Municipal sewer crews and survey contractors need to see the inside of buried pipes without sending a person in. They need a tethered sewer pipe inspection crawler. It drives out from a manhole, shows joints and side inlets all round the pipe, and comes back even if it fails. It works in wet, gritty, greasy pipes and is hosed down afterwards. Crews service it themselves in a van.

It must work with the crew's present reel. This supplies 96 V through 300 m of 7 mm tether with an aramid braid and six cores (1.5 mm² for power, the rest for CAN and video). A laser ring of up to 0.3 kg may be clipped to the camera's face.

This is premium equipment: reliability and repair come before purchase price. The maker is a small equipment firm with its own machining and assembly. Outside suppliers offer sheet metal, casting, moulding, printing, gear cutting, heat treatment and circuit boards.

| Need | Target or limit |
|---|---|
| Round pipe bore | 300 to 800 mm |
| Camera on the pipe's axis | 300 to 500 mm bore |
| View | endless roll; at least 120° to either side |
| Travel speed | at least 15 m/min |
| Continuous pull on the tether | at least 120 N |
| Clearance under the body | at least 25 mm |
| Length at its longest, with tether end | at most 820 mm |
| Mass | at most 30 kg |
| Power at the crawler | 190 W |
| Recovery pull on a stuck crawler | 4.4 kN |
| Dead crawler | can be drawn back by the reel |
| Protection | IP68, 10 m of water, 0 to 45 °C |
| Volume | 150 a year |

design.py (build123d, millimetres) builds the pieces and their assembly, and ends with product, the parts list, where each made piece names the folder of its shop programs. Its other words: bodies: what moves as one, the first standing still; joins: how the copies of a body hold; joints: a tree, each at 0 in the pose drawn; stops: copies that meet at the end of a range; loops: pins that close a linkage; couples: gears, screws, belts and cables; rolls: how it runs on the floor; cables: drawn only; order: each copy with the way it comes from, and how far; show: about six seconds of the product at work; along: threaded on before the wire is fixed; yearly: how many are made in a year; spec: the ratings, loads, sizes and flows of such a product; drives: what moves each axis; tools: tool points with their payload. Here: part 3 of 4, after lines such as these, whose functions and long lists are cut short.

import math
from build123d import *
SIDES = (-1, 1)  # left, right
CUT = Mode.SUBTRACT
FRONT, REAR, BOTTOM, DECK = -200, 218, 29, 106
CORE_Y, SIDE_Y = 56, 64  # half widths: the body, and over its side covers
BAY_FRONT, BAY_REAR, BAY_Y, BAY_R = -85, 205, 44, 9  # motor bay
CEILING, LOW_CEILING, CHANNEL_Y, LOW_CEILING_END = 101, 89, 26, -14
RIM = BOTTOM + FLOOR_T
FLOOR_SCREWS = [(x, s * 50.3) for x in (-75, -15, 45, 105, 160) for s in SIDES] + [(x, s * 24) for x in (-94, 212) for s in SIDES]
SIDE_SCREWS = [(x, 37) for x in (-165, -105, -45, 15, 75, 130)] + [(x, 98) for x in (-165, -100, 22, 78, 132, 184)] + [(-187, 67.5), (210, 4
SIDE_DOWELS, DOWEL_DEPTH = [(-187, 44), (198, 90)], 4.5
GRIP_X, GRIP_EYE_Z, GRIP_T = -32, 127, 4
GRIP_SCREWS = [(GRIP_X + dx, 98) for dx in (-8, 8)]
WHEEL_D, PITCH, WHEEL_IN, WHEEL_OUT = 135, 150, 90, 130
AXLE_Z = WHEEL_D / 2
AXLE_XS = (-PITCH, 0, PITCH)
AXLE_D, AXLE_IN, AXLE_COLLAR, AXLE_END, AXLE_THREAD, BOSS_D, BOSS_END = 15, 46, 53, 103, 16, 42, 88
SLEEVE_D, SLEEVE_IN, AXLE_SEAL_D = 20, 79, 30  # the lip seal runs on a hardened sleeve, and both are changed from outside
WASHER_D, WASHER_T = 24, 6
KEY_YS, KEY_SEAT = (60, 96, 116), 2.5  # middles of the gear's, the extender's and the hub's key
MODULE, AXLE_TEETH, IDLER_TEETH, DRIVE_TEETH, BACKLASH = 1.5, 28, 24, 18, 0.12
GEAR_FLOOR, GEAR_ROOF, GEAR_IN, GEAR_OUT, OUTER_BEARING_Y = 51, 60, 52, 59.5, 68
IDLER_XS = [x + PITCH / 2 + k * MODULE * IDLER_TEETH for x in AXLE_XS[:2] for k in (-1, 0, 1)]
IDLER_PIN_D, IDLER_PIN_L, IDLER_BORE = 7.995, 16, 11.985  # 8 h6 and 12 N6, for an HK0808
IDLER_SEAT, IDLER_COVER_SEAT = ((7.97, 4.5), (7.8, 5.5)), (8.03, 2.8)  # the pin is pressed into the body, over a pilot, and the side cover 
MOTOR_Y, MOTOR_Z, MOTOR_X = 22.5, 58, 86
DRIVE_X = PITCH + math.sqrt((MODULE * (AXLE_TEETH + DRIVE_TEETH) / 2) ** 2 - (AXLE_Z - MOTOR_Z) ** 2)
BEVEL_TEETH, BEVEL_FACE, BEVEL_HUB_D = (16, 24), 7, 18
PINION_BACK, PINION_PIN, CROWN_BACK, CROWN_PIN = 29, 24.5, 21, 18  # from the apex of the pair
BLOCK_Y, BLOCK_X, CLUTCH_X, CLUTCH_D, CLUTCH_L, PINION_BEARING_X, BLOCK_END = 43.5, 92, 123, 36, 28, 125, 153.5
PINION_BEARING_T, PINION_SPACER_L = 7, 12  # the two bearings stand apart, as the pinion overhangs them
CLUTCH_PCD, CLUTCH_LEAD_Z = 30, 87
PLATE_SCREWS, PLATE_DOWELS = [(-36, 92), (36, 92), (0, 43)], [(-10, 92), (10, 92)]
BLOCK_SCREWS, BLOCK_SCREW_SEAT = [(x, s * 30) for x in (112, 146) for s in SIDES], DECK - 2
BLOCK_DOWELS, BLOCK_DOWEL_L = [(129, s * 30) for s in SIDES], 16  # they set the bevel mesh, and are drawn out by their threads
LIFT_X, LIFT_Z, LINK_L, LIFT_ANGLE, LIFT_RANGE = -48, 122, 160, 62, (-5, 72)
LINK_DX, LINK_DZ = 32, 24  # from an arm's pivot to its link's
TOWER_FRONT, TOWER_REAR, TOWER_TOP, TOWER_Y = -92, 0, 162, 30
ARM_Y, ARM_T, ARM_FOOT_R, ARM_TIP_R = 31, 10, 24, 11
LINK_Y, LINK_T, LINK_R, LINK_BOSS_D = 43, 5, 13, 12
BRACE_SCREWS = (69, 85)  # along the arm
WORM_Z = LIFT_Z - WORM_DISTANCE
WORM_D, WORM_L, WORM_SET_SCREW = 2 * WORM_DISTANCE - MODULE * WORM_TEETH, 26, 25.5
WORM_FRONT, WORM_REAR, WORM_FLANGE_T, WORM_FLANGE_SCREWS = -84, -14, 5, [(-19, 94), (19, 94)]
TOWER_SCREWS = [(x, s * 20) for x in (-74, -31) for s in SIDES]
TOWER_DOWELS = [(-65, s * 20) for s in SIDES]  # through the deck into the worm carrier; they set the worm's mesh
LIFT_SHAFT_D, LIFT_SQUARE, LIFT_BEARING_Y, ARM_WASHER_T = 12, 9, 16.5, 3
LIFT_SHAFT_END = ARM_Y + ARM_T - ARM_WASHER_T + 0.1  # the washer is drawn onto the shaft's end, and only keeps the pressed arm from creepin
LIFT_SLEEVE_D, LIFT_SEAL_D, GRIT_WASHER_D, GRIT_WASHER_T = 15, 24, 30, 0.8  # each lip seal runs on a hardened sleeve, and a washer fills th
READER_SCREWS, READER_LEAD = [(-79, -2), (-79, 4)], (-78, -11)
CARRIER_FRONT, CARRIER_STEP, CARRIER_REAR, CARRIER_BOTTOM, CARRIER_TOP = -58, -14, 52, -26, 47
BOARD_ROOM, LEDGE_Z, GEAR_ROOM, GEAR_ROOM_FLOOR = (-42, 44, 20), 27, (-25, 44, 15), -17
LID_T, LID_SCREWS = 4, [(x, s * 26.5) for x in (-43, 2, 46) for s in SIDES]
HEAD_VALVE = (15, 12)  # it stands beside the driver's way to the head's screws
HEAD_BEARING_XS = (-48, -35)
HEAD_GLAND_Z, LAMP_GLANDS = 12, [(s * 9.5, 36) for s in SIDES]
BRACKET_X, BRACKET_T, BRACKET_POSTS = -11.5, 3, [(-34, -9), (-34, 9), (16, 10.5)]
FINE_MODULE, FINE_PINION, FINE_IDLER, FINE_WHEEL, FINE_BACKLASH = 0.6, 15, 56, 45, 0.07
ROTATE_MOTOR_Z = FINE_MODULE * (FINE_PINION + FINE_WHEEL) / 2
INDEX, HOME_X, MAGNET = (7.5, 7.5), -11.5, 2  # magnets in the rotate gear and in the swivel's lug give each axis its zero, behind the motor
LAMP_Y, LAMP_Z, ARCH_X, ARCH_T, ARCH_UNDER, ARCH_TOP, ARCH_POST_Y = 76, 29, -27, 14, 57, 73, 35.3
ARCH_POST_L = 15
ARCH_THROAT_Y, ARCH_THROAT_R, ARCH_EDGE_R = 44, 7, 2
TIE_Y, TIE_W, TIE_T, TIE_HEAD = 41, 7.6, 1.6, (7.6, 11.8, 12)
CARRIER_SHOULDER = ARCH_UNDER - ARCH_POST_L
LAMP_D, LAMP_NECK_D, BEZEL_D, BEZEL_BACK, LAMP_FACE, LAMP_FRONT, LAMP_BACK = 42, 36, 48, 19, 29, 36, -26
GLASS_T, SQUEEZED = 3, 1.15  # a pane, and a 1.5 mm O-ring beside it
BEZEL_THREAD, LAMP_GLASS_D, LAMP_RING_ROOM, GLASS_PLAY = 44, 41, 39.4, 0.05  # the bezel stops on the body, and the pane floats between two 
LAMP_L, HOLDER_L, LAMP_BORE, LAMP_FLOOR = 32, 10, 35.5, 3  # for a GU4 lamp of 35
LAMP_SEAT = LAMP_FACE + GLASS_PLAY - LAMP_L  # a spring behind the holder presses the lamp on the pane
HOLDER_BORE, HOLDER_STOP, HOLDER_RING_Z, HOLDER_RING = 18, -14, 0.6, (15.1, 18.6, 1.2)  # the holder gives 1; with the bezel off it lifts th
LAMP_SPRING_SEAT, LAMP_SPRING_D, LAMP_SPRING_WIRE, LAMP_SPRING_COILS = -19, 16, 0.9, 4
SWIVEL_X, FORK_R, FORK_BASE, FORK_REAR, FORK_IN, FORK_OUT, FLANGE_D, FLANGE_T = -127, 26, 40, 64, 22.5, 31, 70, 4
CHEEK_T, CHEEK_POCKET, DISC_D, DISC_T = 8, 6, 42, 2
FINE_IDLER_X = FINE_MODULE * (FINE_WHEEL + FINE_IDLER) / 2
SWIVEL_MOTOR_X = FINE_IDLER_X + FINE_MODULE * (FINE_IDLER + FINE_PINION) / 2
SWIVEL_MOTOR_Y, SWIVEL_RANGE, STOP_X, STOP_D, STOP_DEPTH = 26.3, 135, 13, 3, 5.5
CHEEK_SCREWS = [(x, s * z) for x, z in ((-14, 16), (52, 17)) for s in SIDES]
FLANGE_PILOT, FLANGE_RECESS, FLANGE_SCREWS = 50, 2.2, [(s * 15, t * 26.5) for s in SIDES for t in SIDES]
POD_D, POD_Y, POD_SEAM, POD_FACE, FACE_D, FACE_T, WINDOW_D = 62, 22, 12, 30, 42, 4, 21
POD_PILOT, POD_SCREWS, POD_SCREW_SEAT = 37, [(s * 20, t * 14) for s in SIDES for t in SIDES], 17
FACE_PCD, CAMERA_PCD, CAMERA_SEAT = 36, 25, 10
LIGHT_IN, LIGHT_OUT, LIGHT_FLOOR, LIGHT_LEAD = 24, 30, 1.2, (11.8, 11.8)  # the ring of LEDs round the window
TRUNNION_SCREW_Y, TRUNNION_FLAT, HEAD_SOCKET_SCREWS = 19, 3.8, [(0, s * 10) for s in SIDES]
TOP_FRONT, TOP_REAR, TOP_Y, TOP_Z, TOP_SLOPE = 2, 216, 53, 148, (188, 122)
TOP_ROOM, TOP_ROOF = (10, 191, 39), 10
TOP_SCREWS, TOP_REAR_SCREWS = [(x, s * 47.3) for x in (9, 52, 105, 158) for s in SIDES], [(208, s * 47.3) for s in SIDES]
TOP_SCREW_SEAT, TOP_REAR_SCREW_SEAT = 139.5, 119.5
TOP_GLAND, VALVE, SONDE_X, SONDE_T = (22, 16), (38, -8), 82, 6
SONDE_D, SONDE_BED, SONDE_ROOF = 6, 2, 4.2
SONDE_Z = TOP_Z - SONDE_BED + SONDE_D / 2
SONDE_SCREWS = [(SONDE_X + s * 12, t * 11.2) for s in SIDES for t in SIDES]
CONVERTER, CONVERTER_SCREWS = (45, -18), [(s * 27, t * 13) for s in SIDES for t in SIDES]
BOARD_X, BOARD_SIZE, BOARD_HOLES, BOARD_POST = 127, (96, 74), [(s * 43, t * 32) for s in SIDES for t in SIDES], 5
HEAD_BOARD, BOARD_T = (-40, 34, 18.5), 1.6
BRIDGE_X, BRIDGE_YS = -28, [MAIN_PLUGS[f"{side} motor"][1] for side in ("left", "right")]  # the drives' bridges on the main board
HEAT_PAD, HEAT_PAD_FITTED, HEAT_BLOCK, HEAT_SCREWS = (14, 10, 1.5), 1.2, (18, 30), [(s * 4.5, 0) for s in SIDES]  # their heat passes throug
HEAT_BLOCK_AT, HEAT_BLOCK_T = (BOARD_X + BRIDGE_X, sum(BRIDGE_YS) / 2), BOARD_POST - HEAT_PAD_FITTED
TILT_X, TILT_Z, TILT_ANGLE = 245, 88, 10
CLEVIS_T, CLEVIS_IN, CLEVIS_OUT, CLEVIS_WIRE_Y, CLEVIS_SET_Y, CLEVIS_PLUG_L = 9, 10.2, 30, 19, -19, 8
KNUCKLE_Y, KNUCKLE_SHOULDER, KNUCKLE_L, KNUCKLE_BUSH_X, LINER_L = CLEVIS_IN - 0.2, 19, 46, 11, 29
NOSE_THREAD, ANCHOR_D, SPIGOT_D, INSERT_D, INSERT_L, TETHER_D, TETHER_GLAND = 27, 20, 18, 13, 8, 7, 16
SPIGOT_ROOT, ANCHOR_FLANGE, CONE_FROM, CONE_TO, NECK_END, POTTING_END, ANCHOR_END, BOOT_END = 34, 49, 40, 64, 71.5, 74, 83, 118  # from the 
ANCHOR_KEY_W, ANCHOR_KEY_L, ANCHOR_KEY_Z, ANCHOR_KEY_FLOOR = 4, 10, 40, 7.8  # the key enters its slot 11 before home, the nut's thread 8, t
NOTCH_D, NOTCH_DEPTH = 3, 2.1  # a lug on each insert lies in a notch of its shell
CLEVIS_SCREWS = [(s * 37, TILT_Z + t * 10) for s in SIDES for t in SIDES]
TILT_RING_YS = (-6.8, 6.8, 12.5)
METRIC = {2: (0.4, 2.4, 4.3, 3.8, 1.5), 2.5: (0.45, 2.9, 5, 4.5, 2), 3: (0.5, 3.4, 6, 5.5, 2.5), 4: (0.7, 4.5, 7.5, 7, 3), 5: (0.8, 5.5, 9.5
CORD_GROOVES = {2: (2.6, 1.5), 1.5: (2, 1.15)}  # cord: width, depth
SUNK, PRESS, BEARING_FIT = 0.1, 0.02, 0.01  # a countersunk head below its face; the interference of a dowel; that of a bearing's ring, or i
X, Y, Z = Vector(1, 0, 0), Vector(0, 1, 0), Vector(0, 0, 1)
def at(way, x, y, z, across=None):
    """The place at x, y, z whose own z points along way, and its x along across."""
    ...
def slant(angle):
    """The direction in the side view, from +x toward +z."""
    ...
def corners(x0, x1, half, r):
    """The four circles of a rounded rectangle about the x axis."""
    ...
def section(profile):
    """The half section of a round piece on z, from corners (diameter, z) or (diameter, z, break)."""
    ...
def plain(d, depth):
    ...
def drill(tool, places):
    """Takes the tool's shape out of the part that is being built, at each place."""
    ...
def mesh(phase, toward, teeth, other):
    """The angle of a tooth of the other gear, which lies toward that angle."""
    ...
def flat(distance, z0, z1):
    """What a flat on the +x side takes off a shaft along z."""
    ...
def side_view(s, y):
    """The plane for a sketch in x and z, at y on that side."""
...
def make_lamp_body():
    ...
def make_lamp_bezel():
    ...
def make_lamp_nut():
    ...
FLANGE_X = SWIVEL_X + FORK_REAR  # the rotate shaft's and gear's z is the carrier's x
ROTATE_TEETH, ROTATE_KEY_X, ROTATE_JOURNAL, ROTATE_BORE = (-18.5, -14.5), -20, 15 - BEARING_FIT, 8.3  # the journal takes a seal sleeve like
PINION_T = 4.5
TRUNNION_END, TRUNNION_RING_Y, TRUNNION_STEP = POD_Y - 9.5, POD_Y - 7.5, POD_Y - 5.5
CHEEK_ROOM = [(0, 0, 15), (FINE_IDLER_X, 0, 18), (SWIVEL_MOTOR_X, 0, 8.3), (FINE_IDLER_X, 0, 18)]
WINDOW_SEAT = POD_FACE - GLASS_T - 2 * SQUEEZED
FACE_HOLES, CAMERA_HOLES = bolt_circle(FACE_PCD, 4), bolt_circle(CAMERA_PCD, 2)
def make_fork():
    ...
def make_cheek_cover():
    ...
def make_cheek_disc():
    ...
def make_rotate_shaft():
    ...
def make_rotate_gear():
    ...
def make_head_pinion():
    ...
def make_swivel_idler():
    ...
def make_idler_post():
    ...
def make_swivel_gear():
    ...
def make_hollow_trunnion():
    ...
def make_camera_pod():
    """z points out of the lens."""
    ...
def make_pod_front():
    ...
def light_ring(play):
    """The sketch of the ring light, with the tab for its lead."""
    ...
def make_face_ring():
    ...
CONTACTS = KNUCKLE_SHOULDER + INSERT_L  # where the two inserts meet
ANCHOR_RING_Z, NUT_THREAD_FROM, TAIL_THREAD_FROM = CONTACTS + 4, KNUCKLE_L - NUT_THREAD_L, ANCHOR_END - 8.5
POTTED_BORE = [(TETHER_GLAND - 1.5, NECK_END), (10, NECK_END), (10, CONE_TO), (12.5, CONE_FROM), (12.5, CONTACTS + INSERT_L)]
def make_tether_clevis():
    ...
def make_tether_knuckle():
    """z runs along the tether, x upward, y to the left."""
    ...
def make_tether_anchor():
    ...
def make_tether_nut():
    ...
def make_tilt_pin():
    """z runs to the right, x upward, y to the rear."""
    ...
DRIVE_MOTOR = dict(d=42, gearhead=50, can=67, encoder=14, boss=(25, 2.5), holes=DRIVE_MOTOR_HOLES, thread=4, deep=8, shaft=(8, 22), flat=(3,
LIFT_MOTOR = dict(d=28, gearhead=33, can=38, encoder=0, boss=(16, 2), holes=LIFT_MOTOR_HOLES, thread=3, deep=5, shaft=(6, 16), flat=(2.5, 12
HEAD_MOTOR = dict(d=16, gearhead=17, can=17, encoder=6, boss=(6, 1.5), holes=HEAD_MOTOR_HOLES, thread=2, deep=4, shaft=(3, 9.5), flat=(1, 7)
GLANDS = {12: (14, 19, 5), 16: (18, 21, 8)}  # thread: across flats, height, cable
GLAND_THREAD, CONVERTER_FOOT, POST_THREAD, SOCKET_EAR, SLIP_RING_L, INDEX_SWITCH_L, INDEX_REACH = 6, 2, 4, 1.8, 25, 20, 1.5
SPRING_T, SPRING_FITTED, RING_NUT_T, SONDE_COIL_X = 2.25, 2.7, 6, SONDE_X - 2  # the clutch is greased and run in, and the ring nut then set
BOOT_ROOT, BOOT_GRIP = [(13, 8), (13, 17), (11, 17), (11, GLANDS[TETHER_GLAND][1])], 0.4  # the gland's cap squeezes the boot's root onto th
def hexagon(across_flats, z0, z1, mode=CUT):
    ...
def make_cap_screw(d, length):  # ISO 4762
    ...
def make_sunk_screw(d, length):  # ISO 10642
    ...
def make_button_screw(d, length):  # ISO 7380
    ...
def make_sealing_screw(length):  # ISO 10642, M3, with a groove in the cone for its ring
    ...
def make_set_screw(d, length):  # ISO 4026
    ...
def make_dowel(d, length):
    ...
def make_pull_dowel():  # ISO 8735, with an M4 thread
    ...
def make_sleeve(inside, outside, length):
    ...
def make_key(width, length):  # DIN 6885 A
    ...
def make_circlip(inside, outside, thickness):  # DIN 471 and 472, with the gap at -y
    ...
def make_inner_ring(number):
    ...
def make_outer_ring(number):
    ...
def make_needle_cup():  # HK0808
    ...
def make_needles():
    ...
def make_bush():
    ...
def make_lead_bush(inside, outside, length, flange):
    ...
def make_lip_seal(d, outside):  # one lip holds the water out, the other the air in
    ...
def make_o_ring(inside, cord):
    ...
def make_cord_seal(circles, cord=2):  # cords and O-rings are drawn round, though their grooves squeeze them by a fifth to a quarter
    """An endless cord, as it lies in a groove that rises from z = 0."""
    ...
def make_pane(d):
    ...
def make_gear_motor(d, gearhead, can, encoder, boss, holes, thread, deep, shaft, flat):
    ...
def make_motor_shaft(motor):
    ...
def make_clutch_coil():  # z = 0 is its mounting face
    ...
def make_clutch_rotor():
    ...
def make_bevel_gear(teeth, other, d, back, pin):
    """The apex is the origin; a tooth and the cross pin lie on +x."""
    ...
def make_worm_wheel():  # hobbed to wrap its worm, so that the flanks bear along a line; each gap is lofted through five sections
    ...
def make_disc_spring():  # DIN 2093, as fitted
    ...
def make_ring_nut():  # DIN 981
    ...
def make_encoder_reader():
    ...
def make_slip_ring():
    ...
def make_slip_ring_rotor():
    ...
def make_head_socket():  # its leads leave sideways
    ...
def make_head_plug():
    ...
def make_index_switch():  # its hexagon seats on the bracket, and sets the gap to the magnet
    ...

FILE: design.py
def make_home_switch():
    with BuildPart() as switch:
        Box(4, 6, 1.5, align=(Align.CENTER, Align.CENTER, Align.MAX))
    return switch.part


def make_ring_light():
    with BuildPart() as light:
        extrude(light_ring(0), 1, dir=Z)
        with Locations((0, 0, LIGHT_FLOOR + 1)), PolarLocations((LIGHT_IN + LIGHT_OUT) / 4, 12):
            Box(2, 3, 0.8, align=(Align.CENTER, Align.CENTER, Align.MIN))
    return light.part


def make_ring_light_potting():
    with BuildPart() as resin:
        extrude(light_ring(0.2), FACE_T - LIGHT_FLOOR - 0.2, dir=Z)
        add(make_ring_light(), mode=CUT)
    return resin.part


def make_camera():
    with BuildPart() as camera:
        revolve(section([(0, -16), (18, -16, 0.5), (18, -2), (30, -2), (30, 0), (15, 0), (15, 14, 0.5), (10, 14), (8, 13), (0, 13)]), Axis.Z)
        drill(plain(2.4, 2), [Pos(x, y) for x, y in CAMERA_HOLES])
    return camera.part


def make_lamp():  # GU4
    with BuildPart() as lamp:
        revolve(section([(0, 0), (14, 0), (14, 8), (28, 17, -14), (33, 28), (35, 28), (35, LAMP_L), (0, LAMP_L)]), Axis.Z)
        with Locations((-2, 0, -3), (2, 0, -3)):
            Cylinder(0.5, 6)
    return lamp.part


def make_lamp_holder():
    with BuildPart() as holder:
        revolve(section([(0, -HOLDER_L), (17, -HOLDER_L, 0.3), (17, 0, 0.3), (0, 0)]), Axis.Z)
        drill(plain(1, 7), [Pos(s * 2, 0) for s in SIDES])
    return holder.part


def make_lamp_spring():  # as fitted, its ends ground; drawn with an even pitch
    fitted = LAMP_SEAT - HOLDER_L - LAMP_SPRING_SEAT
    path = Edge.make_helix(fitted / LAMP_SPRING_COILS, fitted, (LAMP_SPRING_D - LAMP_SPRING_WIRE) / 2)
    with BuildPart() as spring:
        with BuildSketch(Plane(path @ 0, z_dir=path % 0)):
            Circle(LAMP_SPRING_WIRE / 2)
        sweep(path=path, is_frenet=True)
        Cylinder(LAMP_SPRING_D, fitted, align=(Align.CENTER, Align.CENTER, Align.MIN), mode=Mode.INTERSECT)
    return spring.part


def make_cable_tie():
    """As it lies round the arch: x runs rearward from the arch's front, y down from its top."""
    high = ARCH_TOP - ARCH_UNDER + ARCH_THROAT_R - math.sqrt(ARCH_THROAT_R ** 2 - (TIE_Y + TIE_W - ARCH_THROAT_Y) ** 2)
    with BuildPart() as tie:
        with BuildSketch(), Locations((ARCH_T / 2, high / 2)):
            RectangleRounded(ARCH_T + 2 * TIE_T, high + 2 * TIE_T, ARCH_EDGE_R + TIE_T)
            RectangleRounded(ARCH_T, high, ARCH_EDGE_R, mode=CUT)
        extrude(amount=TIE_W)
        with Locations((ARCH_T + TIE_HEAD[0] / 2, high / 2, TIE_W / 2)):
            Box(*TIE_HEAD)
    return tie.part


def make_gland(thread):
    flats, height, cable = GLANDS[thread]
    with BuildPart() as gland:
        revolve(section([(cable, -GLAND_THREAD), (thread, -GLAND_THREAD, 0.6), (thread, 0), (thread - 1, 0), (thread - 1, 8), (flats - 0.5, 8), (flats - 0.5, height, -3), (cable, height)]), Axis.Z)
        hexagon(flats, 0, 5, Mode.ADD)
        hexagon(flats, 8, height - 5, Mode.ADD)
        drill(plain(cable, height), [Pos(0, 0, height)])
    return gland.part


def make_fill_valve():
    with BuildPart() as valve:
        revolve(section([(0, -8), (10, -8, 0.5), (10, 0), (12, 0), (12, 4), (15, 4), (15, 13, -2.5), (0, 13)]), Axis.Z)
        hexagon(14, 0, 3.5, Mode.ADD)
    return valve.part


def make_standoff():
    with BuildPart() as standoff:
        hexagon(5.5, 0, BOARD_POST, Mode.ADD)
        Cylinder(3 / 2, 6, align=(Align.CENTER, Align.CENTER, Align.MAX))
        drill(plain(3, POST_THREAD), [Pos(0, 0, BOARD_POST)])
    return standoff.part


def make_converter():
    with BuildPart() as brick:
        Box(62, 36, CONVERTER_FOOT, align=(Align.CENTER, Align.CENTER, Align.MIN))
        Box(46, 36, 14, align=(Align.CENTER, Align.CENTER, Align.MIN))
        drill(plain(3.4, CONVERTER_FOOT), [Pos(x, y, CONVERTER_FOOT) for x, y in CONVERTER_SCREWS])
    return brick.part


def make_heat_pad():
    with BuildPart() as pad:
        Box(*HEAT_PAD, align=(Align.CENTER, Align.CENTER, Align.MIN))
    return pad.part


def make_screw_plug():  # DIN 908
    with BuildPart() as plug:
        revolve(section([(0, -CLEVIS_PLUG_L), (10, -CLEVIS_PLUG_L, 0.6), (10, 0), (14, 0), (14, 3, 0.5), (0, 3)]), Axis.Z)
        hexagon(5, -2, 3)
    return plug.part


def make_contact_insert():  # one half of its face stands out, with play to its mate, so that the metal key takes all twist; the contacts are left undrawn
    with BuildPart() as insert:
        revolve(section([(0, -INSERT_L), (INSERT_D, -INSERT_L), (INSERT_D, 1.5), (0, 1.5)]), Axis.Z)
        add(flat(-0.1, -1.7, 1.5), mode=CUT)
        with Locations((-INSERT_D / 2, 0, 0.1 - NOTCH_DEPTH)):
            Cylinder((NOTCH_D - 0.1) / 2, 1.5, align=(Align.CENTER, Align.CENTER, Align.MIN))
    return insert.part


def make_tether_potting():
    return turned([(0, CONE_TO), (TETHER_D, CONE_TO), (TETHER_D, POTTING_END), (POTTED_BORE[0][0], POTTING_END), *POTTED_BORE, (0, CONTACTS + INSERT_L)])


def make_tether_gland():
    with BuildPart() as gland:
        add(make_gland(TETHER_GLAND))
        revolve(section([(0, BOOT_ROOT[0][1]), *BOOT_ROOT, (0, BOOT_ROOT[-1][1])]), Axis.Z, mode=CUT)
    return gland.part


def make_tether_boot():
    (_, foot), (_, shoulder), tip = *BOOT_ROOT[:2], BOOT_END - ANCHOR_END
    return turned([(TETHER_D - BOOT_GRIP, foot), *BOOT_ROOT, (TETHER_D + 2, tip), (TETHER_D, tip), (TETHER_D, shoulder + 1), (TETHER_D - BOOT_GRIP, shoulder)])


# ---------------------------------------------------------------- Where the pieces lie

def on_side(s, x, z, phase=0):
    """The place of a piece whose z is the distance from the middle plane."""
    return at(Y * s, x, 0, z, slant(phase))


def lifted(places, *heights):
    return [place * Pos(0, 0, z) for place in places for z in heights]


def keyed(places, floor, *heights):
    return [place * at(X, floor, 0, z, Z) for place in places for z in heights]


def spread(places, points, z):
    return [place * Pos(x, y, z) for place in places for x, y in points]


def placed(piece, places):
    return [place * piece for place in places]


HERE, FLIP = Location(), Rot(180, 0, 0)
AXLES = [on_side(s, x, AXLE_Z) for s in SIDES for x in AXLE_XS]
IDLERS = [on_side(s, x, AXLE_Z, 0 if k % 3 == 1 else 180 / IDLER_TEETH) for s in SIDES for k, x in enumerate(IDLER_XS)]
DRIVE_PHASE = 80 + mesh(0, math.degrees(math.atan2(MOTOR_Z - AXLE_Z, DRIVE_X - PITCH)), AXLE_TEETH, DRIVE_TEETH) % (360 / DRIVE_TEETH)  # the cross pin stands upright
PINION_PHASE = 4 * 360 / BEVEL_TEETH[0] - 180 / BEVEL_TEETH[0] + (DRIVE_PHASE - 180) % (360 / BEVEL_TEETH[1]) * BEVEL_TEETH[1] / BEVEL_TEETH[0]
PINION_WAYS = [Vector(0, s * math.cos(math.radians(PINION_PHASE)), -math.sin(math.radians(PINION_PHASE))) for s in SIDES]
DRIVES = [on_side(s, DRIVE_X, MOTOR_Z, DRIVE_PHASE) for s in SIDES]
PINIONS = [at(X, 0, s * MOTOR_Y, MOTOR_Z, way) for s, way in zip(SIDES, PINION_WAYS)]
MOTORS = [at(X, 0, s * MOTOR_Y, MOTOR_Z) for s in SIDES]

ARM_WAY = slant(180 - LIFT_ANGLE)
ARM_FOOT, LINK_FOOT = Vector(LIFT_X, 0, LIFT_Z), Vector(LIFT_X + LINK_DX, 0, LIFT_Z + LINK_DZ)
ARM_TIP, LINK_TIP = ARM_FOOT + ARM_WAY * LINK_L, LINK_FOOT + ARM_WAY * LINK_L
LIFT = at(Y, *ARM_FOOT, ARM_WAY)
ARMS, LINKS = ([at(Y * s, *foot, ARM_WAY) for s in SIDES] for foot in (ARM_FOOT, LINK_FOOT))
PIVOTS = [place * Pos(LINK_L, 0, TOWER_Y) for place in ARMS] + [place * Pos(x, 0, LINK_Y - 1) for x in (LINK_L, 0) for place in LINKS]
WORM_AT, LIFT_MOTOR_X = at(X, LIFT_X, 0, WORM_Z, Z), WORM_REAR + WORM_FLANGE_T

CARRIER = Location(ARM_TIP)
ROTATE = CARRIER * at(X, 0, 0, 0, Z)
SLEEVES = AXLES + [ROTATE * Pos(0, 0, FLANGE_X + FLANGE_T - SLEEVE_IN)]
BRACKET = CARRIER * at(X, BRACKET_X, 0, 0)
ROTATE_MOTOR_AT = CARRIER * at(-X, BRACKET_X + BRACKET_T, 0, ROTATE_MOTOR_Z)
HEAD_BOARD_Z = LEDGE_Z + BRACKET_T + BOARD_POST
ARCH = CARRIER * at(-X, ARCH_X, 0, 0, -Y)
LAMPS = [ARCH * Pos(-s * LAMP_Y, LAMP_Z) for s in SIDES]
FORK = CARRIER * Pos(SWIVEL_X, 0, 0)
CHEEKS = [FORK * at(Y * s, 0, s * FORK_OUT, 0) for s in SIDES]
SWIVEL_IDLER_PHASE = mesh(0, 0, FINE_WHEEL, FINE_IDLER)
SWIVEL_MOTOR_AT = FORK * at(-Y, SWIVEL_MOTOR_X, -SWIVEL_MOTOR_Y, 0, Z)
HEAD_SHAFTS = [CARRIER * at(-X, BRACKET_X + BRACKET_T, 0, ROTATE_MOTOR_Z, Z), FORK * at(-Y, SWIVEL_MOTOR_X, -SWIVEL_MOTOR_Y, 0, slant(mesh(SWIVEL_IDLER_PHASE, 0, FINE_IDLER, FINE_PINION)))]
POD_AT = FORK * at(-X, 0, 0, 0, Z)
HEAD_SOCKET_AT = FORK * at(X, FORK_REAR - FLANGE_RECESS, 0, 0)
TILT = at(Y, TILT_X, 0, TILT_Z, Z)
TETHER_WAY = slant(TILT_ANGLE)
KNUCKLE = at(TETHER_WAY, TILT_X, 0, TILT_Z, slant(TILT_ANGLE + 90))
BOARD_AT = Pos(BOARD_X, 0, DECK + BOARD_POST)

if __name__ == "__main__":
    assembly = Compound(children=[
        HERE * make_body(),  # Body-1
        HERE * make_left_cover(),  # Left cover-1
        HERE * make_right_cover(),  # Right cover-1
        *placed(make_cord_seal([(x, z, r) for x, z, r in GEAR_CASE]), [side_view(-1, CORE_Y).location, side_view(1, CORE_Y + CORD_GROOVES[2][1]).location]),  # Side cover seal
        *placed(make_dowel(4, 10), [at(Y * s, x, s * (CORE_Y - 6), z) for s in SIDES for x, z in SIDE_DOWELS]),  # Side cover dowel
        *placed(make_cap_screw(4, 10), [at(Y * s, x, s * (SIDE_Y - 4.2), z) for s in SIDES for x, z in SIDE_SCREWS]),  # Side cover screw
        *placed(make_lowering_grip(), [at(Y * s, GRIP_X, s * SIDE_Y, 0, X * -s) for s in SIDES]),  # Lowering grip
        *placed(make_sunk_screw(4, 20), [at(Y * s, x, s * (SIDE_Y + GRIP_T - SUNK), z) for s in SIDES for x, z in GRIP_SCREWS]),  # Grip screw
        Pos(0, 0, BOTTOM) * make_bottom_cover(),  # Bottom cover-1
        Pos(0, 0, RIM) * make_cord_seal(BAY),  # Bottom cover seal-1
        *placed(make_sunk_screw(4, 10), [at(-Z, x, y, BOTTOM + SUNK) for x, y in FLOOR_SCREWS]),  # Bottom cover screw
        HERE * make_top_cover(),  # Top cover-1
        Pos(0, 0, DECK) * make_cord_seal(corners(*TOP_ROOM, 9)),  # Top cover seal-1
        *placed(make_cap_screw(4, 40), spread([HERE], TOP_SCREWS, TOP_SCREW_SEAT)),  # Top cover screw
        *placed(make_cap_screw(4, 20), spread([HERE], TOP_REAR_SCREWS, TOP_REAR_SCREW_SEAT)),  # Top cover rear screw
        Pos(0, 0, TOP_Z) * make_sonde_cover(),  # Sonde cover-1
        Pos(0, 0, TOP_Z) * make_cord_seal(SONDE_ROOM, 1.5),  # Sonde cover seal-1
        *placed(make_button_screw(3, 12), spread([HERE], SONDE_SCREWS, TOP_Z + SONDE_T)),  # Sonde cover screw
        at(X, SONDE_COIL_X - 12, 0, SONDE_Z) * make_dowel(SONDE_D, 24),  # Sonde coil-1

        *placed(make_fill_valve(), [Pos(*VALVE, TOP_Z), CARRIER * at(-Z, *HEAD_VALVE, CARRIER_BOTTOM)]),  # Fill valve
        *placed(make_gland(16), [Pos(*TOP_GLAND, TOP_Z), CARRIER * at(X, CARRIER_REAR, 0, HEAD_GLAND_Z)]),  # Head lead gland
        Pos(*CONVERTER, DECK) * make_converter(),  # Converter-1
        *placed(make_cap_screw(3, 6), spread([Pos(*CONVERTER)], CONVERTER_SCREWS, DECK + CONVERTER_FOOT)),  # Converter screw
        *placed(make_standoff(), spread([BOARD_AT], BOARD_HOLES, -BOARD_POST)),  # Main board standoff
        Pos(*HEAT_BLOCK_AT, DECK) * make_heat_block(),  # Heat block-1
        *placed(make_sunk_screw(3, 8), spread([Pos(*HEAT_BLOCK_AT)], HEAT_SCREWS, DECK + HEAT_BLOCK_T - SUNK)),  # Heat block screw
        *placed(make_heat_pad(), spread([BOARD_AT], [(BRIDGE_X, y) for y in BRIDGE_YS], -HEAT_PAD_FITTED)),  # Thermal pad
        BOARD_AT * make_main_board(),  # Main board-1
        *placed(make_button_screw(3, 5), spread([BOARD_AT], BOARD_HOLES, BOARD_T)),  # Main board screw

        *placed(make_axle(), AXLES),  # Axle
        *placed(make_axle_gear(), AXLES),  # Axle gear
        *placed(make_key(5, 10), keyed(AXLES, AXLE_KEY_FLOOR, KEY_YS[0])),  # Gear key
        *placed(make_key(5, 10), keyed(AXLES, AXLE_KEY_FLOOR, KEY_YS[1])),  # Extender key
        *placed(make_key(5, 10), keyed(AXLES, AXLE_KEY_FLOOR, KEY_YS[2])),  # Hub key
        *placed(make_inner_ring(6803), lifted(AXLES, AXLE_IN)),  # Axle inboard bearing inner ring
        *placed(make_outer_ring(6803), lifted(AXLES, AXLE_IN)),  # Axle inboard bearing outer ring
        *placed(make_inner_ring(6202), lifted(AXLES, OUTER_BEARING_Y)),  # Axle outboard bearing inner ring
        *placed(make_outer_ring(6202), lifted(AXLES, OUTER_BEARING_Y)),  # Axle outboard bearing outer ring
        *placed(make_seal_sleeve(), SLEEVES),  # Seal sleeve
        *placed(make_o_ring(AXLE_D, 1), lifted(SLEEVES, SLEEVE_IN + SLEEVE_RING / 2)),  # Sleeve O-ring
        *placed(make_lip_seal(SLEEVE_D, AXLE_SEAL_D), [place * FLIP for place in lifted(AXLES, BOSS_END)]),  # Axle seal
        *placed(make_extender(), AXLES),  # Wheel extender
        *placed(make_grit_shield(), AXLES),  # Grit shield
        *placed(make_hub(), AXLES),  # Wheel hub
        *placed(make_tyre(), AXLES),  # Tyre
        *placed(make_wheel_washer(), lifted(AXLES, WHEEL_OUT - WASHER_T)),  # Wheel washer
        *placed(make_sunk_screw(8, 40), lifted(AXLES, WHEEL_OUT - SUNK)),  # Wheel screw
        *placed(make_idler(), IDLERS),  # Idler gear
        *placed(make_dowel(IDLER_PIN_D, IDLER_PIN_L), lifted(IDLERS, GEAR_FLOOR - IDLER_SEAT[0][1])),  # Idler pin
        *placed(make_needle_cup(), lifted(IDLERS, GEAR_FLOOR + 0.5)),  # Idler bearing cup
        *placed(make_needles(), lifted(IDLERS, GEAR_FLOOR + 0.5)),  # Idler bearing needles
        *placed(make_drive_shaft(), DRIVES),  # Drive shaft
        *placed(make_inner_ring(6800), lifted(DRIVES, GEAR_FLOOR - 5, GEAR_ROOF)),  # Drive shaft bearing inner ring
        *placed(make_outer_ring(6800), lifted(DRIVES, GEAR_FLOOR - 5, GEAR_ROOF)),  # Drive shaft bearing outer ring
        *placed(make_bevel_gear(*BEVEL_TEETH[::-1], 10.03, CROWN_BACK, CROWN_PIN), lifted(DRIVES, MOTOR_Y)),  # Bevel wheel
        *placed(make_sleeve(1.8, 3, 16), [place * at(X, -8, 0, MOTOR_Y + CROWN_PIN) for place in DRIVES]),  # Bevel wheel pin
        *placed(make_bevel_gear(*BEVEL_TEETH, 8.02, PINION_BACK, PINION_PIN), [place * FLIP for place in lifted(PINIONS, DRIVE_X)]),  # Bevel pinion
        *placed(make_sleeve(1.8, 3, 16), [place * at(X, -8, 0, DRIVE_X - PINION_PIN) for place in PINIONS]),  # Bevel pinion pin
        *placed(make_pinion_shaft(), PINIONS),  # Pinion shaft
        *placed(make_inner_ring(608), lifted(PINIONS, *PINION_BEARING_XS)),  # Pinion bearing inner ring
        *placed(make_outer_ring(608), lifted(PINIONS, *PINION_BEARING_XS)),  # Pinion bearing outer ring
        *placed(make_pinion_spacer(), lifted(PINIONS, PINION_BEARING_X + PINION_BEARING_T)),  # Pinion spacer
        *placed(make_circlip(7.6, 10.6, 0.8), lifted(PINIONS, PINION_BEARING_X - 0.8)),  # Pinion shaft circlip
        *placed(make_circlip(18, 23, 1), lifted(MOTORS, PINION_COLLAR_X)),  # Pinion bore circlip
        HERE * make_pinion_block(),  # Pinion block-1
        *placed(make_pull_dowel(), spread([HERE], BLOCK_DOWELS, DECK - BLOCK_DOWEL_L)),  # Pinion block dowel
        *placed(make_button_screw(5, 12), spread([HERE], BLOCK_SCREWS, BLOCK_SCREW_SEAT)),  # Pinion block screw
        *placed(make_clutch_coil(), lifted(MOTORS, CLUTCH_X)),  # Freewheel clutch coil
        *placed(make_clutch_rotor(), lifted(PINIONS, CLUTCH_X)),  # Freewheel clutch rotor
        *placed(make_cap_screw(3, 35), spread(MOTORS, CLUTCH_HOLES, BLOCK_END)),  # Clutch screw
        HERE * make_motor_plate(),  # Motor plate-1
        *placed(make_lead_bush(4, 5.95, BLOCK_X - MOTOR_X, 9), [at(-X, MOTOR_X, s * MOTOR_Y, CLUTCH_LEAD_Z) for s in SIDES]),  # Clutch lead bush
        *placed(make_dowel(4, 10), [at(-X, BLOCK_X + 6, y, z) for y, z in PLATE_DOWELS]),  # Motor plate dowel
        *placed(make_cap_screw(4, 12), [at(-X, MOTOR_X, y, z) for y, z in PLATE_SCREWS]),  # Motor plate screw
        *placed(make_gear_motor(**DRIVE_MOTOR), lifted(MOTORS, MOTOR_X)),  # Drive motor
        *placed(make_motor_shaft(DRIVE_MOTOR), lifted(PINIONS, MOTOR_X)),  # Drive motor shaft
        *placed(make_sunk_screw(4, 12), spread(MOTORS, DRIVE_MOTOR_HOLES, BLOCK_X - SUNK)),  # Drive motor screw

        HERE * make_lift_housing(),  # Lift housing-1
        Pos(0, 0, DECK) * make_cord_seal(TOWER_SEAL),  # Lift housing seal-1
        *placed(make_dowel(4, 16), [at(-Z, x, y, DECK + 6) for x, y in TOWER_DOWELS]),  # Lift housing dowel
        *placed(make_cap_screw(5, 30), [at(-Z, x, y, WORM_SCREW_SEAT) for x, y in TOWER_SCREWS]),  # Lift housing screw
        HERE * make_worm_carrier(),  # Worm carrier-1
        WORM_AT * make_worm(),  # Worm-1
        WORM_AT * at(-X, -6.5, 0, WORM_SET_SCREW) * make_set_screw(3, 4),  # Worm set screw-1
        WORM_AT * Pos(0, 0, WORM[0][1]) * make_inner_ring(688),  # Worm front bearing inner ring-1
        WORM_AT * Pos(0, 0, WORM[0][1]) * make_outer_ring(688),  # Worm front bearing outer ring-1
        WORM_AT * Pos(0, 0, WORM_END - 6) * make_inner_ring(6901),  # Worm rear bearing inner ring-1
        WORM_AT * Pos(0, 0, WORM_END - 6) * make_outer_ring(6901),  # Worm rear bearing outer ring-1
        HERE * make_lift_motor_flange(),  # Lift motor flange-1
        *placed(make_cap_screw(4, 10), [at(X, LIFT_MOTOR_X, y, z) for y, z in WORM_FLANGE_SCREWS]),  # Lift flange screw
        at(-X, LIFT_MOTOR_X, 0, WORM_Z, -Y) * make_gear_motor(**LIFT_MOTOR),  # Lift motor-1
        at(-X, LIFT_MOTOR_X, 0, WORM_Z, -Z) * make_motor_shaft(LIFT_MOTOR),  # Lift motor shaft-1
        *placed(make_sunk_screw(3, 8), [at(-X, WORM_REAR + SUNK, y, WORM_Z + z) for y, z in LIFT_MOTOR_HOLES[:2]]),  # Lift motor screw
        HERE * make_encoder_reader(),  # Lift encoder reader-1
        *placed(make_cap_screw(2, 5), spread([HERE], READER_SCREWS, CEILING + 2)),  # Reader screw
        LIFT * Pos(0, 0, -14) * make_sleeve(20.04, 32, 6),  # Lift encoder ring-1
        at(Y, *ARM_FOOT, -Z) * make_worm_wheel(),  # Worm wheel-1
        LIFT * make_clutch_hub(),  # Slip clutch hub-1
        LIFT * Pos(0, 0, CLUTCH_FACE) * make_clutch_plate(),  # Slip clutch plate-1
        LIFT * Pos(0, 0, CLUTCH_FACE + CLUTCH_PLATE_T) * make_disc_spring(),  # Slip clutch spring-1
        LIFT * Pos(0, 0, CLUTCH_FACE + CLUTCH_PLATE_T + SPRING_FITTED) * make_ring_nut(),  # Slip clutch nut-1
        LIFT * make_lift_shaft(),  # Lift shaft-1
        LIFT * at(X, 3.5, 0, 0, Z) * make_key(4, 20),  # Lift key-1
        *placed(make_lift_spacer(), lifted(ARMS, CLUTCH_HUB_Y)),  # Lift spacer
        *placed(make_inner_ring(6801), lifted(ARMS, LIFT_BEARING_Y)),  # Lift bearing inner ring
        *placed(make_outer_ring(6801), lifted(ARMS, LIFT_BEARING_Y)),  # Lift bearing outer ring
        *placed(make_lift_seal_sleeve(), ARMS),  # Lift seal sleeve
        *placed(make_lip_seal(LIFT_SLEEVE_D, LIFT_SEAL_D), [place * FLIP for place in lifted(ARMS, TOWER_Y)]),  # Lift shaft seal
        *placed(make_lift_grit_washer(), lifted(ARMS, ARM_Y - GRIT_WASHER_T)),  # Lift grit washer
        *placed(make_lift_arm(), lifted(ARMS, ARM_Y)),  # Lift arm
        *placed(make_arm_washer(), lifted(ARMS, LIFT_SHAFT_END)),  # Arm washer
        *placed(make_sunk_screw(5, 12), lifted(ARMS, LIFT_SHAFT_END + ARM_WASHER_T + 0.2 - SUNK)),  # Arm screw
        LIFT * make_arm_brace(),  # Arm brace-1
        *placed(make_sunk_screw(4, 16), spread(ARMS, [(x, 0) for x in BRACE_SCREWS], ARM_Y + ARM_T - SUNK)),  # Brace screw
        *placed(make_lift_link(), lifted(LINKS, LINK_Y)),  # Lift link
        *placed(make_bush(), [place * FLIP for place in lifted(PIVOTS, 1)]),  # Pivot bush
        *placed(make_pivot_pin(), PIVOTS),  # Pivot pin
        *placed(make_sunk_screw(5, 20), lifted(PIVOTS, PIVOT_TOP - SUNK)),  # Pivot screw

        CARRIER * make_head_carrier(),  # Head carrier-1
        CARRIER * Pos(0, 0, CARRIER_TOP) * make_carrier_lid(),  # Carrier lid-1
        CARRIER * Pos(0, 0, CARRIER_TOP) * make_cord_seal(corners(*BOARD_ROOM, 5.5)),  # Carrier lid seal-1
        *placed(make_button_screw(3, 10), spread([CARRIER], LID_SCREWS, CARRIER_TOP + LID_T)),  # Carrier lid screw
        CARRIER * make_rotate_bracket(),  # Rotate bracket-1
        *placed(make_standoff(), spread([CARRIER], BRACKET_POSTS, LEDGE_Z + BRACKET_T)),  # Head board standoff
        CARRIER * Pos(0, 0, HEAD_BOARD_Z) * make_head_board(),  # Head board-1
        *placed(make_button_screw(3, 5), spread([CARRIER], BRACKET_POSTS, HEAD_BOARD_Z + BOARD_T)),  # Head board screw
        *placed(make_gear_motor(**HEAD_MOTOR), [ROTATE_MOTOR_AT, SWIVEL_MOTOR_AT]),  # Head motor
        *placed(make_motor_shaft(HEAD_MOTOR), HEAD_SHAFTS),  # Head motor shaft
        *placed(make_sunk_screw(2, 6), spread([ROTATE_MOTOR_AT], HEAD_MOTOR_HOLES, BRACKET_T - SUNK)),  # Rotate motor screw
        *placed(make_sunk_screw(2, 8), spread([SWIVEL_MOTOR_AT], HEAD_MOTOR_HOLES, FORK_OUT - SWIVEL_MOTOR_Y - SUNK)),  # Swivel motor screw
        *placed(make_head_pinion(), lifted(HEAD_SHAFTS, HEAD_MOTOR["shaft"][1] - PINION_T)),  # Head pinion
        BRACKET * make_slip_ring(),  # Slip ring-1
        BRACKET * make_slip_ring_rotor(),  # Slip ring rotor-1
        BRACKET * Pos(*INDEX, -INDEX_REACH) * make_index_switch(),  # Rotate index sensor-1
        *placed(make_dowel(MAGNET, MAGNET), [CARRIER * at(-X, ROTATE_TEETH[1], *INDEX), CHEEKS[1] * Pos(HOME_X, 0, 0.5)]),  # Index magnet
        CARRIER * at(X, FLANGE_X, 0, 0) * make_head_plug(),  # Head plug-1
        ROTATE * make_rotate_shaft(),  # Rotate shaft-1
        ROTATE * make_rotate_gear(),  # Rotate gear-1
        ROTATE * at(X, 6.3, 0, ROTATE_KEY_X, Z) * make_key(2, 8),  # Rotate key-1
        ROTATE * Pos(0, 0, ROTATE_TEETH[1]) * make_circlip(14.3, 18.6, 1),  # Rotate shaft circlip-1
        *placed(make_inner_ring(6902), lifted([ROTATE], *HEAD_BEARING_XS)),  # Rotate bearing inner ring
        *placed(make_outer_ring(6902), lifted([ROTATE], *HEAD_BEARING_XS)),  # Rotate bearing outer ring
        ROTATE * Pos(0, 0, HEAD_BEARING_XS[0] + 7) * make_bearing_spacer(),  # Rotate bearing spacer-1
        ROTATE * Pos(0, 0, HEAD_BEARING_XS[0] - 1.2) * make_circlip(23.6, 29.4, 1.2),  # Rotate bore circlip-1
        ROTATE * Pos(0, 0, CARRIER_FRONT + 0.2) * make_lip_seal(SLEEVE_D, AXLE_SEAL_D),  # Rotate shaft seal-1
        ROTATE * Pos(0, 0, FLANGE_X + FLANGE_T) * make_head_thrust_washer(),  # Head thrust washer-1
        ROTATE * Pos(0, 0, FLANGE_X - SQUEEZED / 2) * make_o_ring(FLANGE_PILOT, 1.5),  # Flange O-ring-1
        *placed(make_sunk_screw(3, 8), [CARRIER * at(X, FLANGE_X + FLANGE_T - SUNK, y, z) for y, z in FLANGE_SCREWS]),  # Flange screw

        ARCH * make_lamp_arch(),  # Lamp arch-1
        CARRIER * at(Y, ARCH_X, TIE_Y, ARCH_TOP) * make_cable_tie(),  # Arch cable tie-1
        *placed(make_sleeve(5.3, 10, ARCH_POST_L), spread([CARRIER], ARCH_POSTS, CARRIER_SHOULDER)),  # Arch post
        *placed(make_cap_screw(5, 35), spread([CARRIER], ARCH_POSTS, ARCH_SCREW_SEAT)),  # Arch screw
        *placed(make_lamp_body(), LAMPS),  # Lamp body
        *placed(make_lamp_nut(), LAMPS),  # Lamp nut
        *placed(make_lamp_bezel(), LAMPS),  # Lamp bezel
        *placed(make_lamp(), lifted(LAMPS, LAMP_SEAT)),  # Lamp
        *placed(make_lamp_holder(), lifted(LAMPS, LAMP_SEAT)),  # Lamp holder
        *placed(make_lamp_spring(), lifted(LAMPS, LAMP_SPRING_SEAT)),  # Lamp holder spring
        *placed(make_circlip(*HOLDER_RING), lifted(LAMPS, HOLDER_RING_Z)),  # Lamp holder snap ring
        *placed(make_pane(LAMP_GLASS_D), lifted(LAMPS, LAMP_GLASS_Z)),  # Lamp glass
        *placed(make_o_ring(35.5, 1.5), lifted(LAMPS, LAMP_RING_FLOOR + SQUEEZED / 2, BEZEL_LIP - SQUEEZED / 2)),  # Lamp O-ring
        *placed(make_gland(12), [place * FLIP for place in lifted(LAMPS, LAMP_BACK)] + [CARRIER * at(X, CARRIER_REAR, y, z, Z) for y, z in LAMP_GLANDS]),  # Lamp lead gland

        FORK * make_fork(),  # Head fork-1
        HEAD_SOCKET_AT * make_head_socket(),  # Head socket-1
        *placed(make_sunk_screw(2, 6), spread([HEAD_SOCKET_AT], HEAD_SOCKET_SCREWS, SOCKET_EAR - SUNK)),  # Head socket screw
        *placed(make_cheek_cover(), CHEEKS),  # Cheek cover
        *placed(make_cord_seal(CHEEK_ROOM, 1.5), CHEEKS),  # Cheek cover seal
        *placed(make_cap_screw(2.5, 10), spread(CHEEKS, CHEEK_SCREWS, CHEEK_T - 3)),  # Cheek cover screw
        *placed(make_cheek_disc(), spread(CHEEKS, [(FINE_IDLER_X, 0)], CHEEK_T)),  # Cheek disc
        *placed(make_o_ring(4, 1), spread(CHEEKS, [(FINE_IDLER_X, 0)], CHEEK_T - 0.375)),  # Disc O-ring
        *placed(make_sealing_screw(14), spread(CHEEKS, [(FINE_IDLER_X, 0)], CHEEK_T + DISC_T - SUNK)),  # Disc screw
        *placed(make_o_ring(3.65, 0.8), spread(CHEEKS, [(FINE_IDLER_X, 0)], CHEEK_T + DISC_T - SUNK - 0.72)),  # Disc screw ring
        *placed(make_idler_post(), spread(CHEEKS, [(FINE_IDLER_X, 0)], 0)),  # Idler post
        CHEEKS[0] * Pos(FINE_IDLER_X, 0) * Rot(0, 0, SWIVEL_IDLER_PHASE) * make_swivel_idler(),  # Swivel idler-1
        FORK * at(-Y, 0, 0, 0) * make_swivel_gear(),  # Swivel gear-1
        FORK * at(Y, 0, 0, 0) * make_hollow_trunnion(),  # Hollow trunnion-1
        CHEEKS[1] * Pos(STOP_X, 0, -STOP_DEPTH) * make_dowel(STOP_D, 8),  # Swivel stop pin-1
        CHEEKS[1] * Pos(HOME_X, 0, CHEEK_POCKET) * make_home_switch(),  # Swivel index sensor-1
        *placed(make_set_screw(3, 6), [FORK * at(-Z, 0, s * TRUNNION_SCREW_Y, -TRUNNION_FLAT - 6) for s in SIDES]),  # Trunnion set screw
        *placed(make_inner_ring(6800), lifted(CHEEKS, -5)),  # Swivel bearing inner ring
        *placed(make_outer_ring(6800), lifted(CHEEKS, -5)),  # Swivel bearing outer ring
        *placed(make_o_ring(9.7, 1.5), lifted(CHEEKS, -6.25)),  # Trunnion O-ring
        *placed(make_o_ring(6.2, 1), lifted(CHEEKS, TRUNNION_RING_Y - FORK_OUT)),  # Trunnion seat O-ring
        POD_AT * make_camera_pod(),  # Camera pod-1
        POD_AT * make_pod_front(),  # Pod front-1
        POD_AT * Pos(0, 0, POD_SEAM - SQUEEZED / 2) * make_o_ring(POD_PILOT, 1.5),  # Pod O-ring-1
        *placed(make_cap_screw(2.5, 10), spread([POD_AT], POD_SCREWS, POD_SCREW_SEAT)),  # Pod screw
        POD_AT * Pos(0, 0, CAMERA_SEAT) * make_camera(),  # Camera module-1
        *placed(make_cap_screw(2, 6), [place * FLIP for place in spread([POD_AT], CAMERA_HOLES, CAMERA_SEAT - 2)]),  # Camera screw
        POD_AT * Pos(0, 0, WINDOW_SEAT + SQUEEZED) * make_pane(27),  # Camera window-1
        *placed(make_o_ring(23.5, 1.5), lifted([POD_AT], WINDOW_SEAT + SQUEEZED / 2, POD_FACE - SQUEEZED / 2)),  # Window O-ring
        POD_AT * Pos(0, 0, POD_FACE) * make_face_ring(),  # Face ring-1
        POD_AT * Pos(0, 0, POD_FACE) * make_ring_light(),  # Ring light-1
        POD_AT * Pos(0, 0, POD_FACE) * make_ring_light_potting(),  # Ring light potting-1
        POD_AT * Pos(*LIGHT_LEAD, POD_FACE - 0.375) * make_o_ring(2, 1),  # Light lead O-ring-1
        *placed(make_sunk_screw(2, 8), spread([POD_AT], FACE_HOLES, POD_FACE + FACE_T - SUNK)),  # Face ring screw

        HERE * make_tether_clevis(),  # Tether clevis-1
        *placed(make_cap_screw(5, 16), [at(X, REAR + CLEVIS_T, y, z) for y, z in CLEVIS_SCREWS]),  # Clevis screw
        at(X, REAR + SQUEEZED / 2, CLEVIS_WIRE_Y, TILT_Z) * make_o_ring(8.5, 1.5),  # Clevis O-ring-1
        at(X, BAY_REAR - 1, CLEVIS_WIRE_Y, TILT_Z) * make_sleeve(4, 5.95, LINER_L),  # Clevis lead bush-1
        TILT * make_tilt_pin(),  # Tilt pin-1
        *placed(make_o_ring(17.3, 1.5), lifted([TILT], *TILT_RING_YS[1:])),  # Tilt pin O-ring
        TILT * Pos(0, 0, TILT_RING_YS[0]) * make_o_ring(18.3, 1.5),  # Tilt pin large O-ring-1
        at(Y, TILT_X, CLEVIS_OUT, TILT_Z) * make_screw_plug(),  # Tilt pin plug-1
        Pos(TILT_X, CLEVIS_SET_Y, TILT_Z + 15) * make_set_screw(4, 5),  # Tilt pin set screw-1
        KNUCKLE * make_tether_knuckle(),  # Tether knuckle-1
        KNUCKLE * Pos(0, 0, KNUCKLE_BUSH_X) * make_sleeve(5, 6.95, 8),  # Knuckle lead bush-1
        KNUCKLE * Pos(0, 0, CONTACTS) * make_contact_insert(),  # Tether socket-1
        KNUCKLE * at(-Z, 0, 0, CONTACTS, -X) * make_contact_insert(),  # Tether plug-1
        KNUCKLE * make_tether_anchor(),  # Tether anchor-1
        KNUCKLE * at(X, ANCHOR_KEY_FLOOR, 0, ANCHOR_KEY_Z, Z) * make_key(ANCHOR_KEY_W, ANCHOR_KEY_L),  # Anchor key-1
        KNUCKLE * Pos(0, 0, ANCHOR_RING_Z) * make_o_ring(15.3, 1.5),  # Anchor O-ring-1
        KNUCKLE * make_tether_potting(),  # Tether potting-1
        KNUCKLE * make_tether_nut(),  # Tether nut-1
        KNUCKLE * Pos(0, 0, ANCHOR_END) * make_tether_gland(),  # Tether gland-1
        KNUCKLE * Pos(0, 0, ANCHOR_END) * make_tether_boot(),  # Tether boot-1
    ])


# ---------------------------------------------------------------- The product

ALUMINIUM, STAINLESS, FREE_STAINLESS, GEAR_STEEL, BRASS, ACETAL = "aluminium 6061-T6", "stainless steel 304", "stainless steel 303", "case-hardening steel 16MnCr5", "brass C360", "acetal (POM)"
GREY, RED, SILVER, STEEL = "#8d8c7c anodised aluminium", "#a81c28 anodised aluminium", "#b4b6bc anodised aluminium", "stainless steel"
MADE = {
    (ALUMINIUM, GREY): ["Body", "Left cover", "Right cover", "Wheel hub", "Lamp nut"],
    (ALUMINIUM, SILVER): ["Top cover", "Carrier lid", "Pod front"],
    (ALUMINIUM, RED): ["Lift arm", "Arm brace", "Head carrier", "Lamp arch", "Lamp body", "Head fork", "Cheek cover", "Camera pod"],
    (ALUMINIUM, "aluminium"): ["Motor plate", "Pinion block", "Worm carrier", "Lift motor flange", "Rotate bracket", "Rotate bearing spacer", "Heat block"],
    (STAINLESS, "#77756a stainless steel"): ["Bottom cover", "Lowering grip", "Lift link", "Tether clevis", "Tether knuckle", "Tether anchor"],
    (FREE_STAINLESS, STEEL): ["Axle", "Wheel extender", "Wheel washer", "Pinion spacer", "Lift shaft", "Lift spacer", "Arm washer", "Pivot pin", "Lamp bezel", "Rotate shaft",
                              "Head pinion", "Swivel gear", "Hollow trunnion", "Idler post", "Face ring", "Tilt pin", "Tether nut"],
    (GEAR_STEEL, "steel"): ["Axle gear", "Idler gear"],
    ("stainless steel 420", STEEL): ["Seal sleeve", "Lift seal sleeve"],
    ("alloy steel 42CrMo4", "steel"): ["Drive shaft", "Pinion shaft", "Worm", "Slip clutch hub", "Slip clutch plate"],
    (BRASS, "#c9bd88 brass"): ["Lift housing"],
    (BRASS, "brass"): ["Cheek disc", "Rotate gear", "Swivel idler"],
    (ACETAL, "black plastic"): ["Sonde cover", "Grit shield", "Lift grit washer", "Head thrust washer"],
    ("rubber NR", "black rubber"): ["Tyre"],
    ("FR4", "green"): ["Main board", "Head board"],
}

STANDARD = {  # every screw, and the slip clutch's nut, goes in with medium thread lock, which is listed as no join
    "ISO4762 M2x5": ["Reader screw"], "ISO4762 M2x6": ["Camera screw"], "ISO4762 M2.5x10": ["Cheek cover screw", "Pod screw"], "ISO4762 M3x6": ["Converter screw"], "ISO4762 M3x35": ["Clutch screw"],
    "ISO4762 M4x10": ["Side cover screw", "Lift flange screw"], "ISO4762 M4x12": ["Motor plate screw"], "ISO4762 M4x20": ["Top cover rear screw"], "ISO4762 M5x35": ["Arch screw"],
    "ISO4762 M4x40": ["Top cover screw"], "ISO4762 M5x16": ["Clevis screw"], "ISO4762 M5x30": ["Lift housing screw"],
    "ISO10642 M2x6": ["Rotate motor screw", "Head socket screw"], "ISO10642 M2x8": ["Face ring screw", "Swivel motor screw"], "ISO10642 M3x8": ["Lift motor screw", "Flange screw", "Heat block screw"], "ISO10642 M4x10": ["Bottom cover screw"],
    "ISO10642 M4x12": ["Drive motor screw"], "ISO10642 M4x16": ["Brace screw"], "ISO10642 M4x20": ["Grip screw"], "ISO10642 M5x12": ["Arm screw"], "ISO10642 M5x20": ["Pivot screw"], "ISO10642 M8x40": ["Wheel screw"],
    "ISO7380 M3x5": ["Head board screw", "Main board screw"], "ISO7380 M5x12": ["Pinion block screw"], "ISO7380 M3x10": ["Carrier lid screw"], "ISO7380 M3x12": ["Sonde cover screw"], "ISO4026 M3x4": ["Worm set screw"], "ISO4026 M4x5": ["Tilt pin set screw"],
    "ISO2338 4x10": ["Side cover dowel", "Motor plate dowel"], "ISO2338 4x16": ["Lift housing dowel"], "ISO4026 M3x6": ["Trunnion set screw"], "MAGNET 2x2": ["Index magnet"],
    "ORING 4x1": ["Disc O-ring"], "ORING 6.2x1": ["Trunnion seat O-ring"], "ORING 8.5x1.5": ["Clevis O-ring"], "ORING 9.7x1.5": ["Trunnion O-ring"], "ORING 17.3x1.5": ["Tilt pin O-ring"], "ORING 23.5x1.5": ["Window O-ring"], "ORING 37x1.5": ["Pod O-ring"],
    "ORING 2x1": ["Light lead O-ring"], "ORING 15x1": ["Sleeve O-ring"], "ORING 15.3x1.5": ["Anchor O-ring"], "ORING 18.3x1.5": ["Tilt pin large O-ring"], "ORING 35.5x1.5": ["Lamp O-ring"], "ORING 50x1.5": ["Flange O-ring"],
    **{f"BEARING {number}": [f"{use} bearing {ring} ring" for use in uses for ring in ("inner", "outer")] for number, uses in {
        6803: ["Axle inboard"], 6202: ["Axle outboard"], 6800: ["Drive shaft", "Swivel"], 608: ["Pinion"], 688: ["Worm front"], 6901: ["Worm rear"], 6801: ["Lift"], 6902: ["Rotate"]}.items()},
}
SIDE_NAMES, WHEELS = ("left", "right"), [f"{side} {place} wheel" for side in ("left", "right") for place in ("front", "middle", "rear")]
OUT = [Y * s for s in SIDES]


def thread(male, d, pitch, z0, z1, x=0, y=0):
    return {"male": male, "d": d, "pitch": pitch, "from": [x, y, z0], "to": [x, y, z1]}


def bought(name, material, finish, grams=None, threads=None, **more):
    return {"bought": name, "material": material, "finish": finish, **({"grams": grams} if grams else {}), **({"threads": threads} if threads else {}), **more}


def gear_motor(name, motor, grams, shaft_grams):
    holes = [thread(False, motor["thread"], METRIC[motor["thread"]][0], 0, -motor["deep"], x, y) for x, y in motor["holes"]]
    return bought(name, "steel and zinc", "grey zinc steel", grams, holes), bought(name, "steel C45", "steel", shaft_grams)


def rubber(name, grams=None):
    return bought(name, "rubber NBR", "black rubber", grams)


def spring_steel(name):
    return bought(name, "spring steel", "blackened spring steel", flexible=True)


def gland(d, cable, grams):
    return bought(f"brass cable gland M{d} x 1.5, cable {cable} mm, IP68", "brass", "nickel-plated", grams, [thread(True, d, 1.5, 0, -GLAND_THREAD)])


PIECES = {name: {"folder": name.lower().replace(" ", "_"), "material": material, "finish": finish} for (material, finish), names in MADE.items() for name in names}
PIECES |= {name: {"bought": size, **({"material": "stainless steel A2", "finish": STEEL} if size.startswith("ISO") else {})} for size, names in STANDARD.items() for name in names}
PIECES["Lamp body"]["threads"] = [thread(True, BEZEL_THREAD, 1, LAMP_FACE, BEZEL_BACK + 1), thread(True, 32, 1, LAMP_BACK, -1.7 - ARCH_T)]
PIECES["Slip clutch hub"]["threads"] = [thread(True, 20, 1, CLUTCH_HUB_Y, CLUTCH_THREAD_END)]
PIECES["Lamp bezel"]["threads"] = [thread(False, BEZEL_THREAD, 1, BEZEL_BACK, LAMP_FACE - 2.5)]
PIECES["Lamp nut"]["threads"] = [thread(False, 32, 1, -ARCH_T, LAMP_BACK + 1)]
PIECES["Tether knuckle"]["threads"] = [thread(True, NOSE_THREAD, 1.5, KNUCKLE_L, KNUCKLE_SHOULDER + 3)]
PIECES["Tether nut"]["threads"] = [thread(False, NOSE_THREAD, 1.5, NUT_THREAD_FROM, KNUCKLE_L)]
PIECES["Drive motor"], PIECES["Drive motor shaft"] = gear_motor("DC gear motor 42 mm with planetary gearbox 51:1 and encoder, 24 V, 2.8 A, 110 rpm, 2.7 N m", DRIVE_MOTOR, 702, 11.8)
PIECES["Lift motor"], PIECES["Lift motor shaft"] = gear_motor("DC gear motor 28 mm with planetary gearbox 100:1, 24 V, 0.35 A, 60 rpm, 0.6 N m", LIFT_MOTOR, 171, 5.3)
PIECES["Head motor"], PIECES["Head motor shaft"] = gear_motor("DC gear motor 16 mm with planetary gearbox 370:1, slip clutch and encoder, 12 V, 0.15 A, 20 rpm, 0.2 N m", HEAD_MOTOR, 38, 0.7)
CLUTCH, BEVELS, NEEDLES = "electromagnetic tooth clutch 36 mm, 24 V, 4 W, 6 N m, bores 8 with flat", "straight bevel gear pair, module 1.5, 16 and 24 teeth, hardened", "needle roller bearing HK0808"
ENCODER, SLIP_RING, CONNECTOR = "magnetic encoder ring and reader 32, bore 20, with two Hall limit switches, 5 V", "capsule slip ring 12.5 mm, 18 ways, 2 A", "circular connector insert 13 mm, keyed, 6 pins, 250 V, 10 A"
SEALING_SCREW = "countersunk sealing screw M3 x 14, hexagon socket 2, with an NBR O-ring under its head"
BOOTED_GLAND = "brass cable gland M16 x 1.5, cable 6 to 8 mm, IP68, its NBR seal in one piece with a bend relief boot"
PIECES |= {
    **dict.fromkeys(["Side cover seal", "Bottom cover seal", "Top cover seal", "Lift housing seal", "Carrier lid seal"], rubber("O-ring cord 2 mm, NBR 70, spliced")),
    **dict.fromkeys(["Sonde cover seal", "Cheek cover seal"], rubber("O-ring cord 1.5 mm, NBR 70, spliced")),
    **{name: rubber(f"rotary shaft seal {size} x 7, type DC, two lips back to back, stainless springs, nbr", grams)
       for name, size, grams in (("Axle seal", "20 x 30", 6), ("Lift shaft seal", "15 x 24", 4), ("Rotate shaft seal", "20 x 30", 6))},
    "Disc screw": bought(SEALING_SCREW, "stainless steel A2", STEEL, threads=[thread(True, 3, 0.5, -1.86, -14)]), "Disc screw ring": rubber(SEALING_SCREW),
    **{name: bought(f"cable bush {size}, nylon", "PA6", "white plastic") for name, size in (("Clutch lead bush", "4 x 6 x 7, flange 9"), ("Clevis lead bush", f"4 x 6 x {LINER_L}"), ("Knuckle lead bush", "5 x 7 x 8"))},
    "Swivel stop pin": bought("hardened dowel pin ISO 8734 3 x 8, 60 HRC, ground", "bearing steel 100Cr6", "bright steel"),
    **dict.fromkeys(["Gear key", "Extender key", "Hub key"], bought("parallel key DIN6885 A 5 x 5 x 10, stainless steel", "stainless steel 316", STEEL)),
    "Anchor key": bought("parallel key DIN6885 A 4 x 4 x 10, stainless steel", "stainless steel 316", STEEL),
    "Lift key": bought("parallel key DIN6885 A 4 x 4 x 20, steel C45", "steel C45", "bright steel"), "Rotate key": bought("parallel key DIN6885 A 2 x 2 x 8, steel C45", "steel C45", "bright steel"),
    "Idler pin": bought("hardened dowel pin 8 x 16, tolerance h6, 60 HRC, ground", "bearing steel 100Cr6", "bright steel"),
    "Pinion block dowel": bought("hardened dowel pin ISO 8735 6 x 16, with a thread to draw it", "bearing steel 100Cr6", "bright steel"),
    "Worm wheel": bought("throated worm wheel, module 1.5, 36 teeth, for a single-start worm of 18, bronze CuSn12, bored and faced to order", "phosphor bronze", "bronze"),
    "Idler bearing cup": bought(NEEDLES, "case-hardened sheet steel", "bright steel", 1.5), "Idler bearing needles": bought(NEEDLES, "bearing steel 100Cr6", "bright steel", 1.2),
    "Bevel wheel": bought(BEVELS + ", wheel", "steel C45", "steel"), "Bevel pinion": bought(BEVELS + ", pinion", "steel C45", "steel"),
    **dict.fromkeys(["Bevel wheel pin", "Bevel pinion pin"], spring_steel("slotted spring pin ISO 8752 3 x 16, heavy duty, 6.32 kN")),
    "Pinion shaft circlip": spring_steel("circlip DIN 471 8 x 0.8"), "Pinion bore circlip": spring_steel("circlip DIN 472 22 x 1"),
    "Lamp holder snap ring": spring_steel("flat snap ring SB 18 for a bore, 1.2 thick"), "Rotate shaft circlip": spring_steel("circlip DIN 471 15 x 1"),
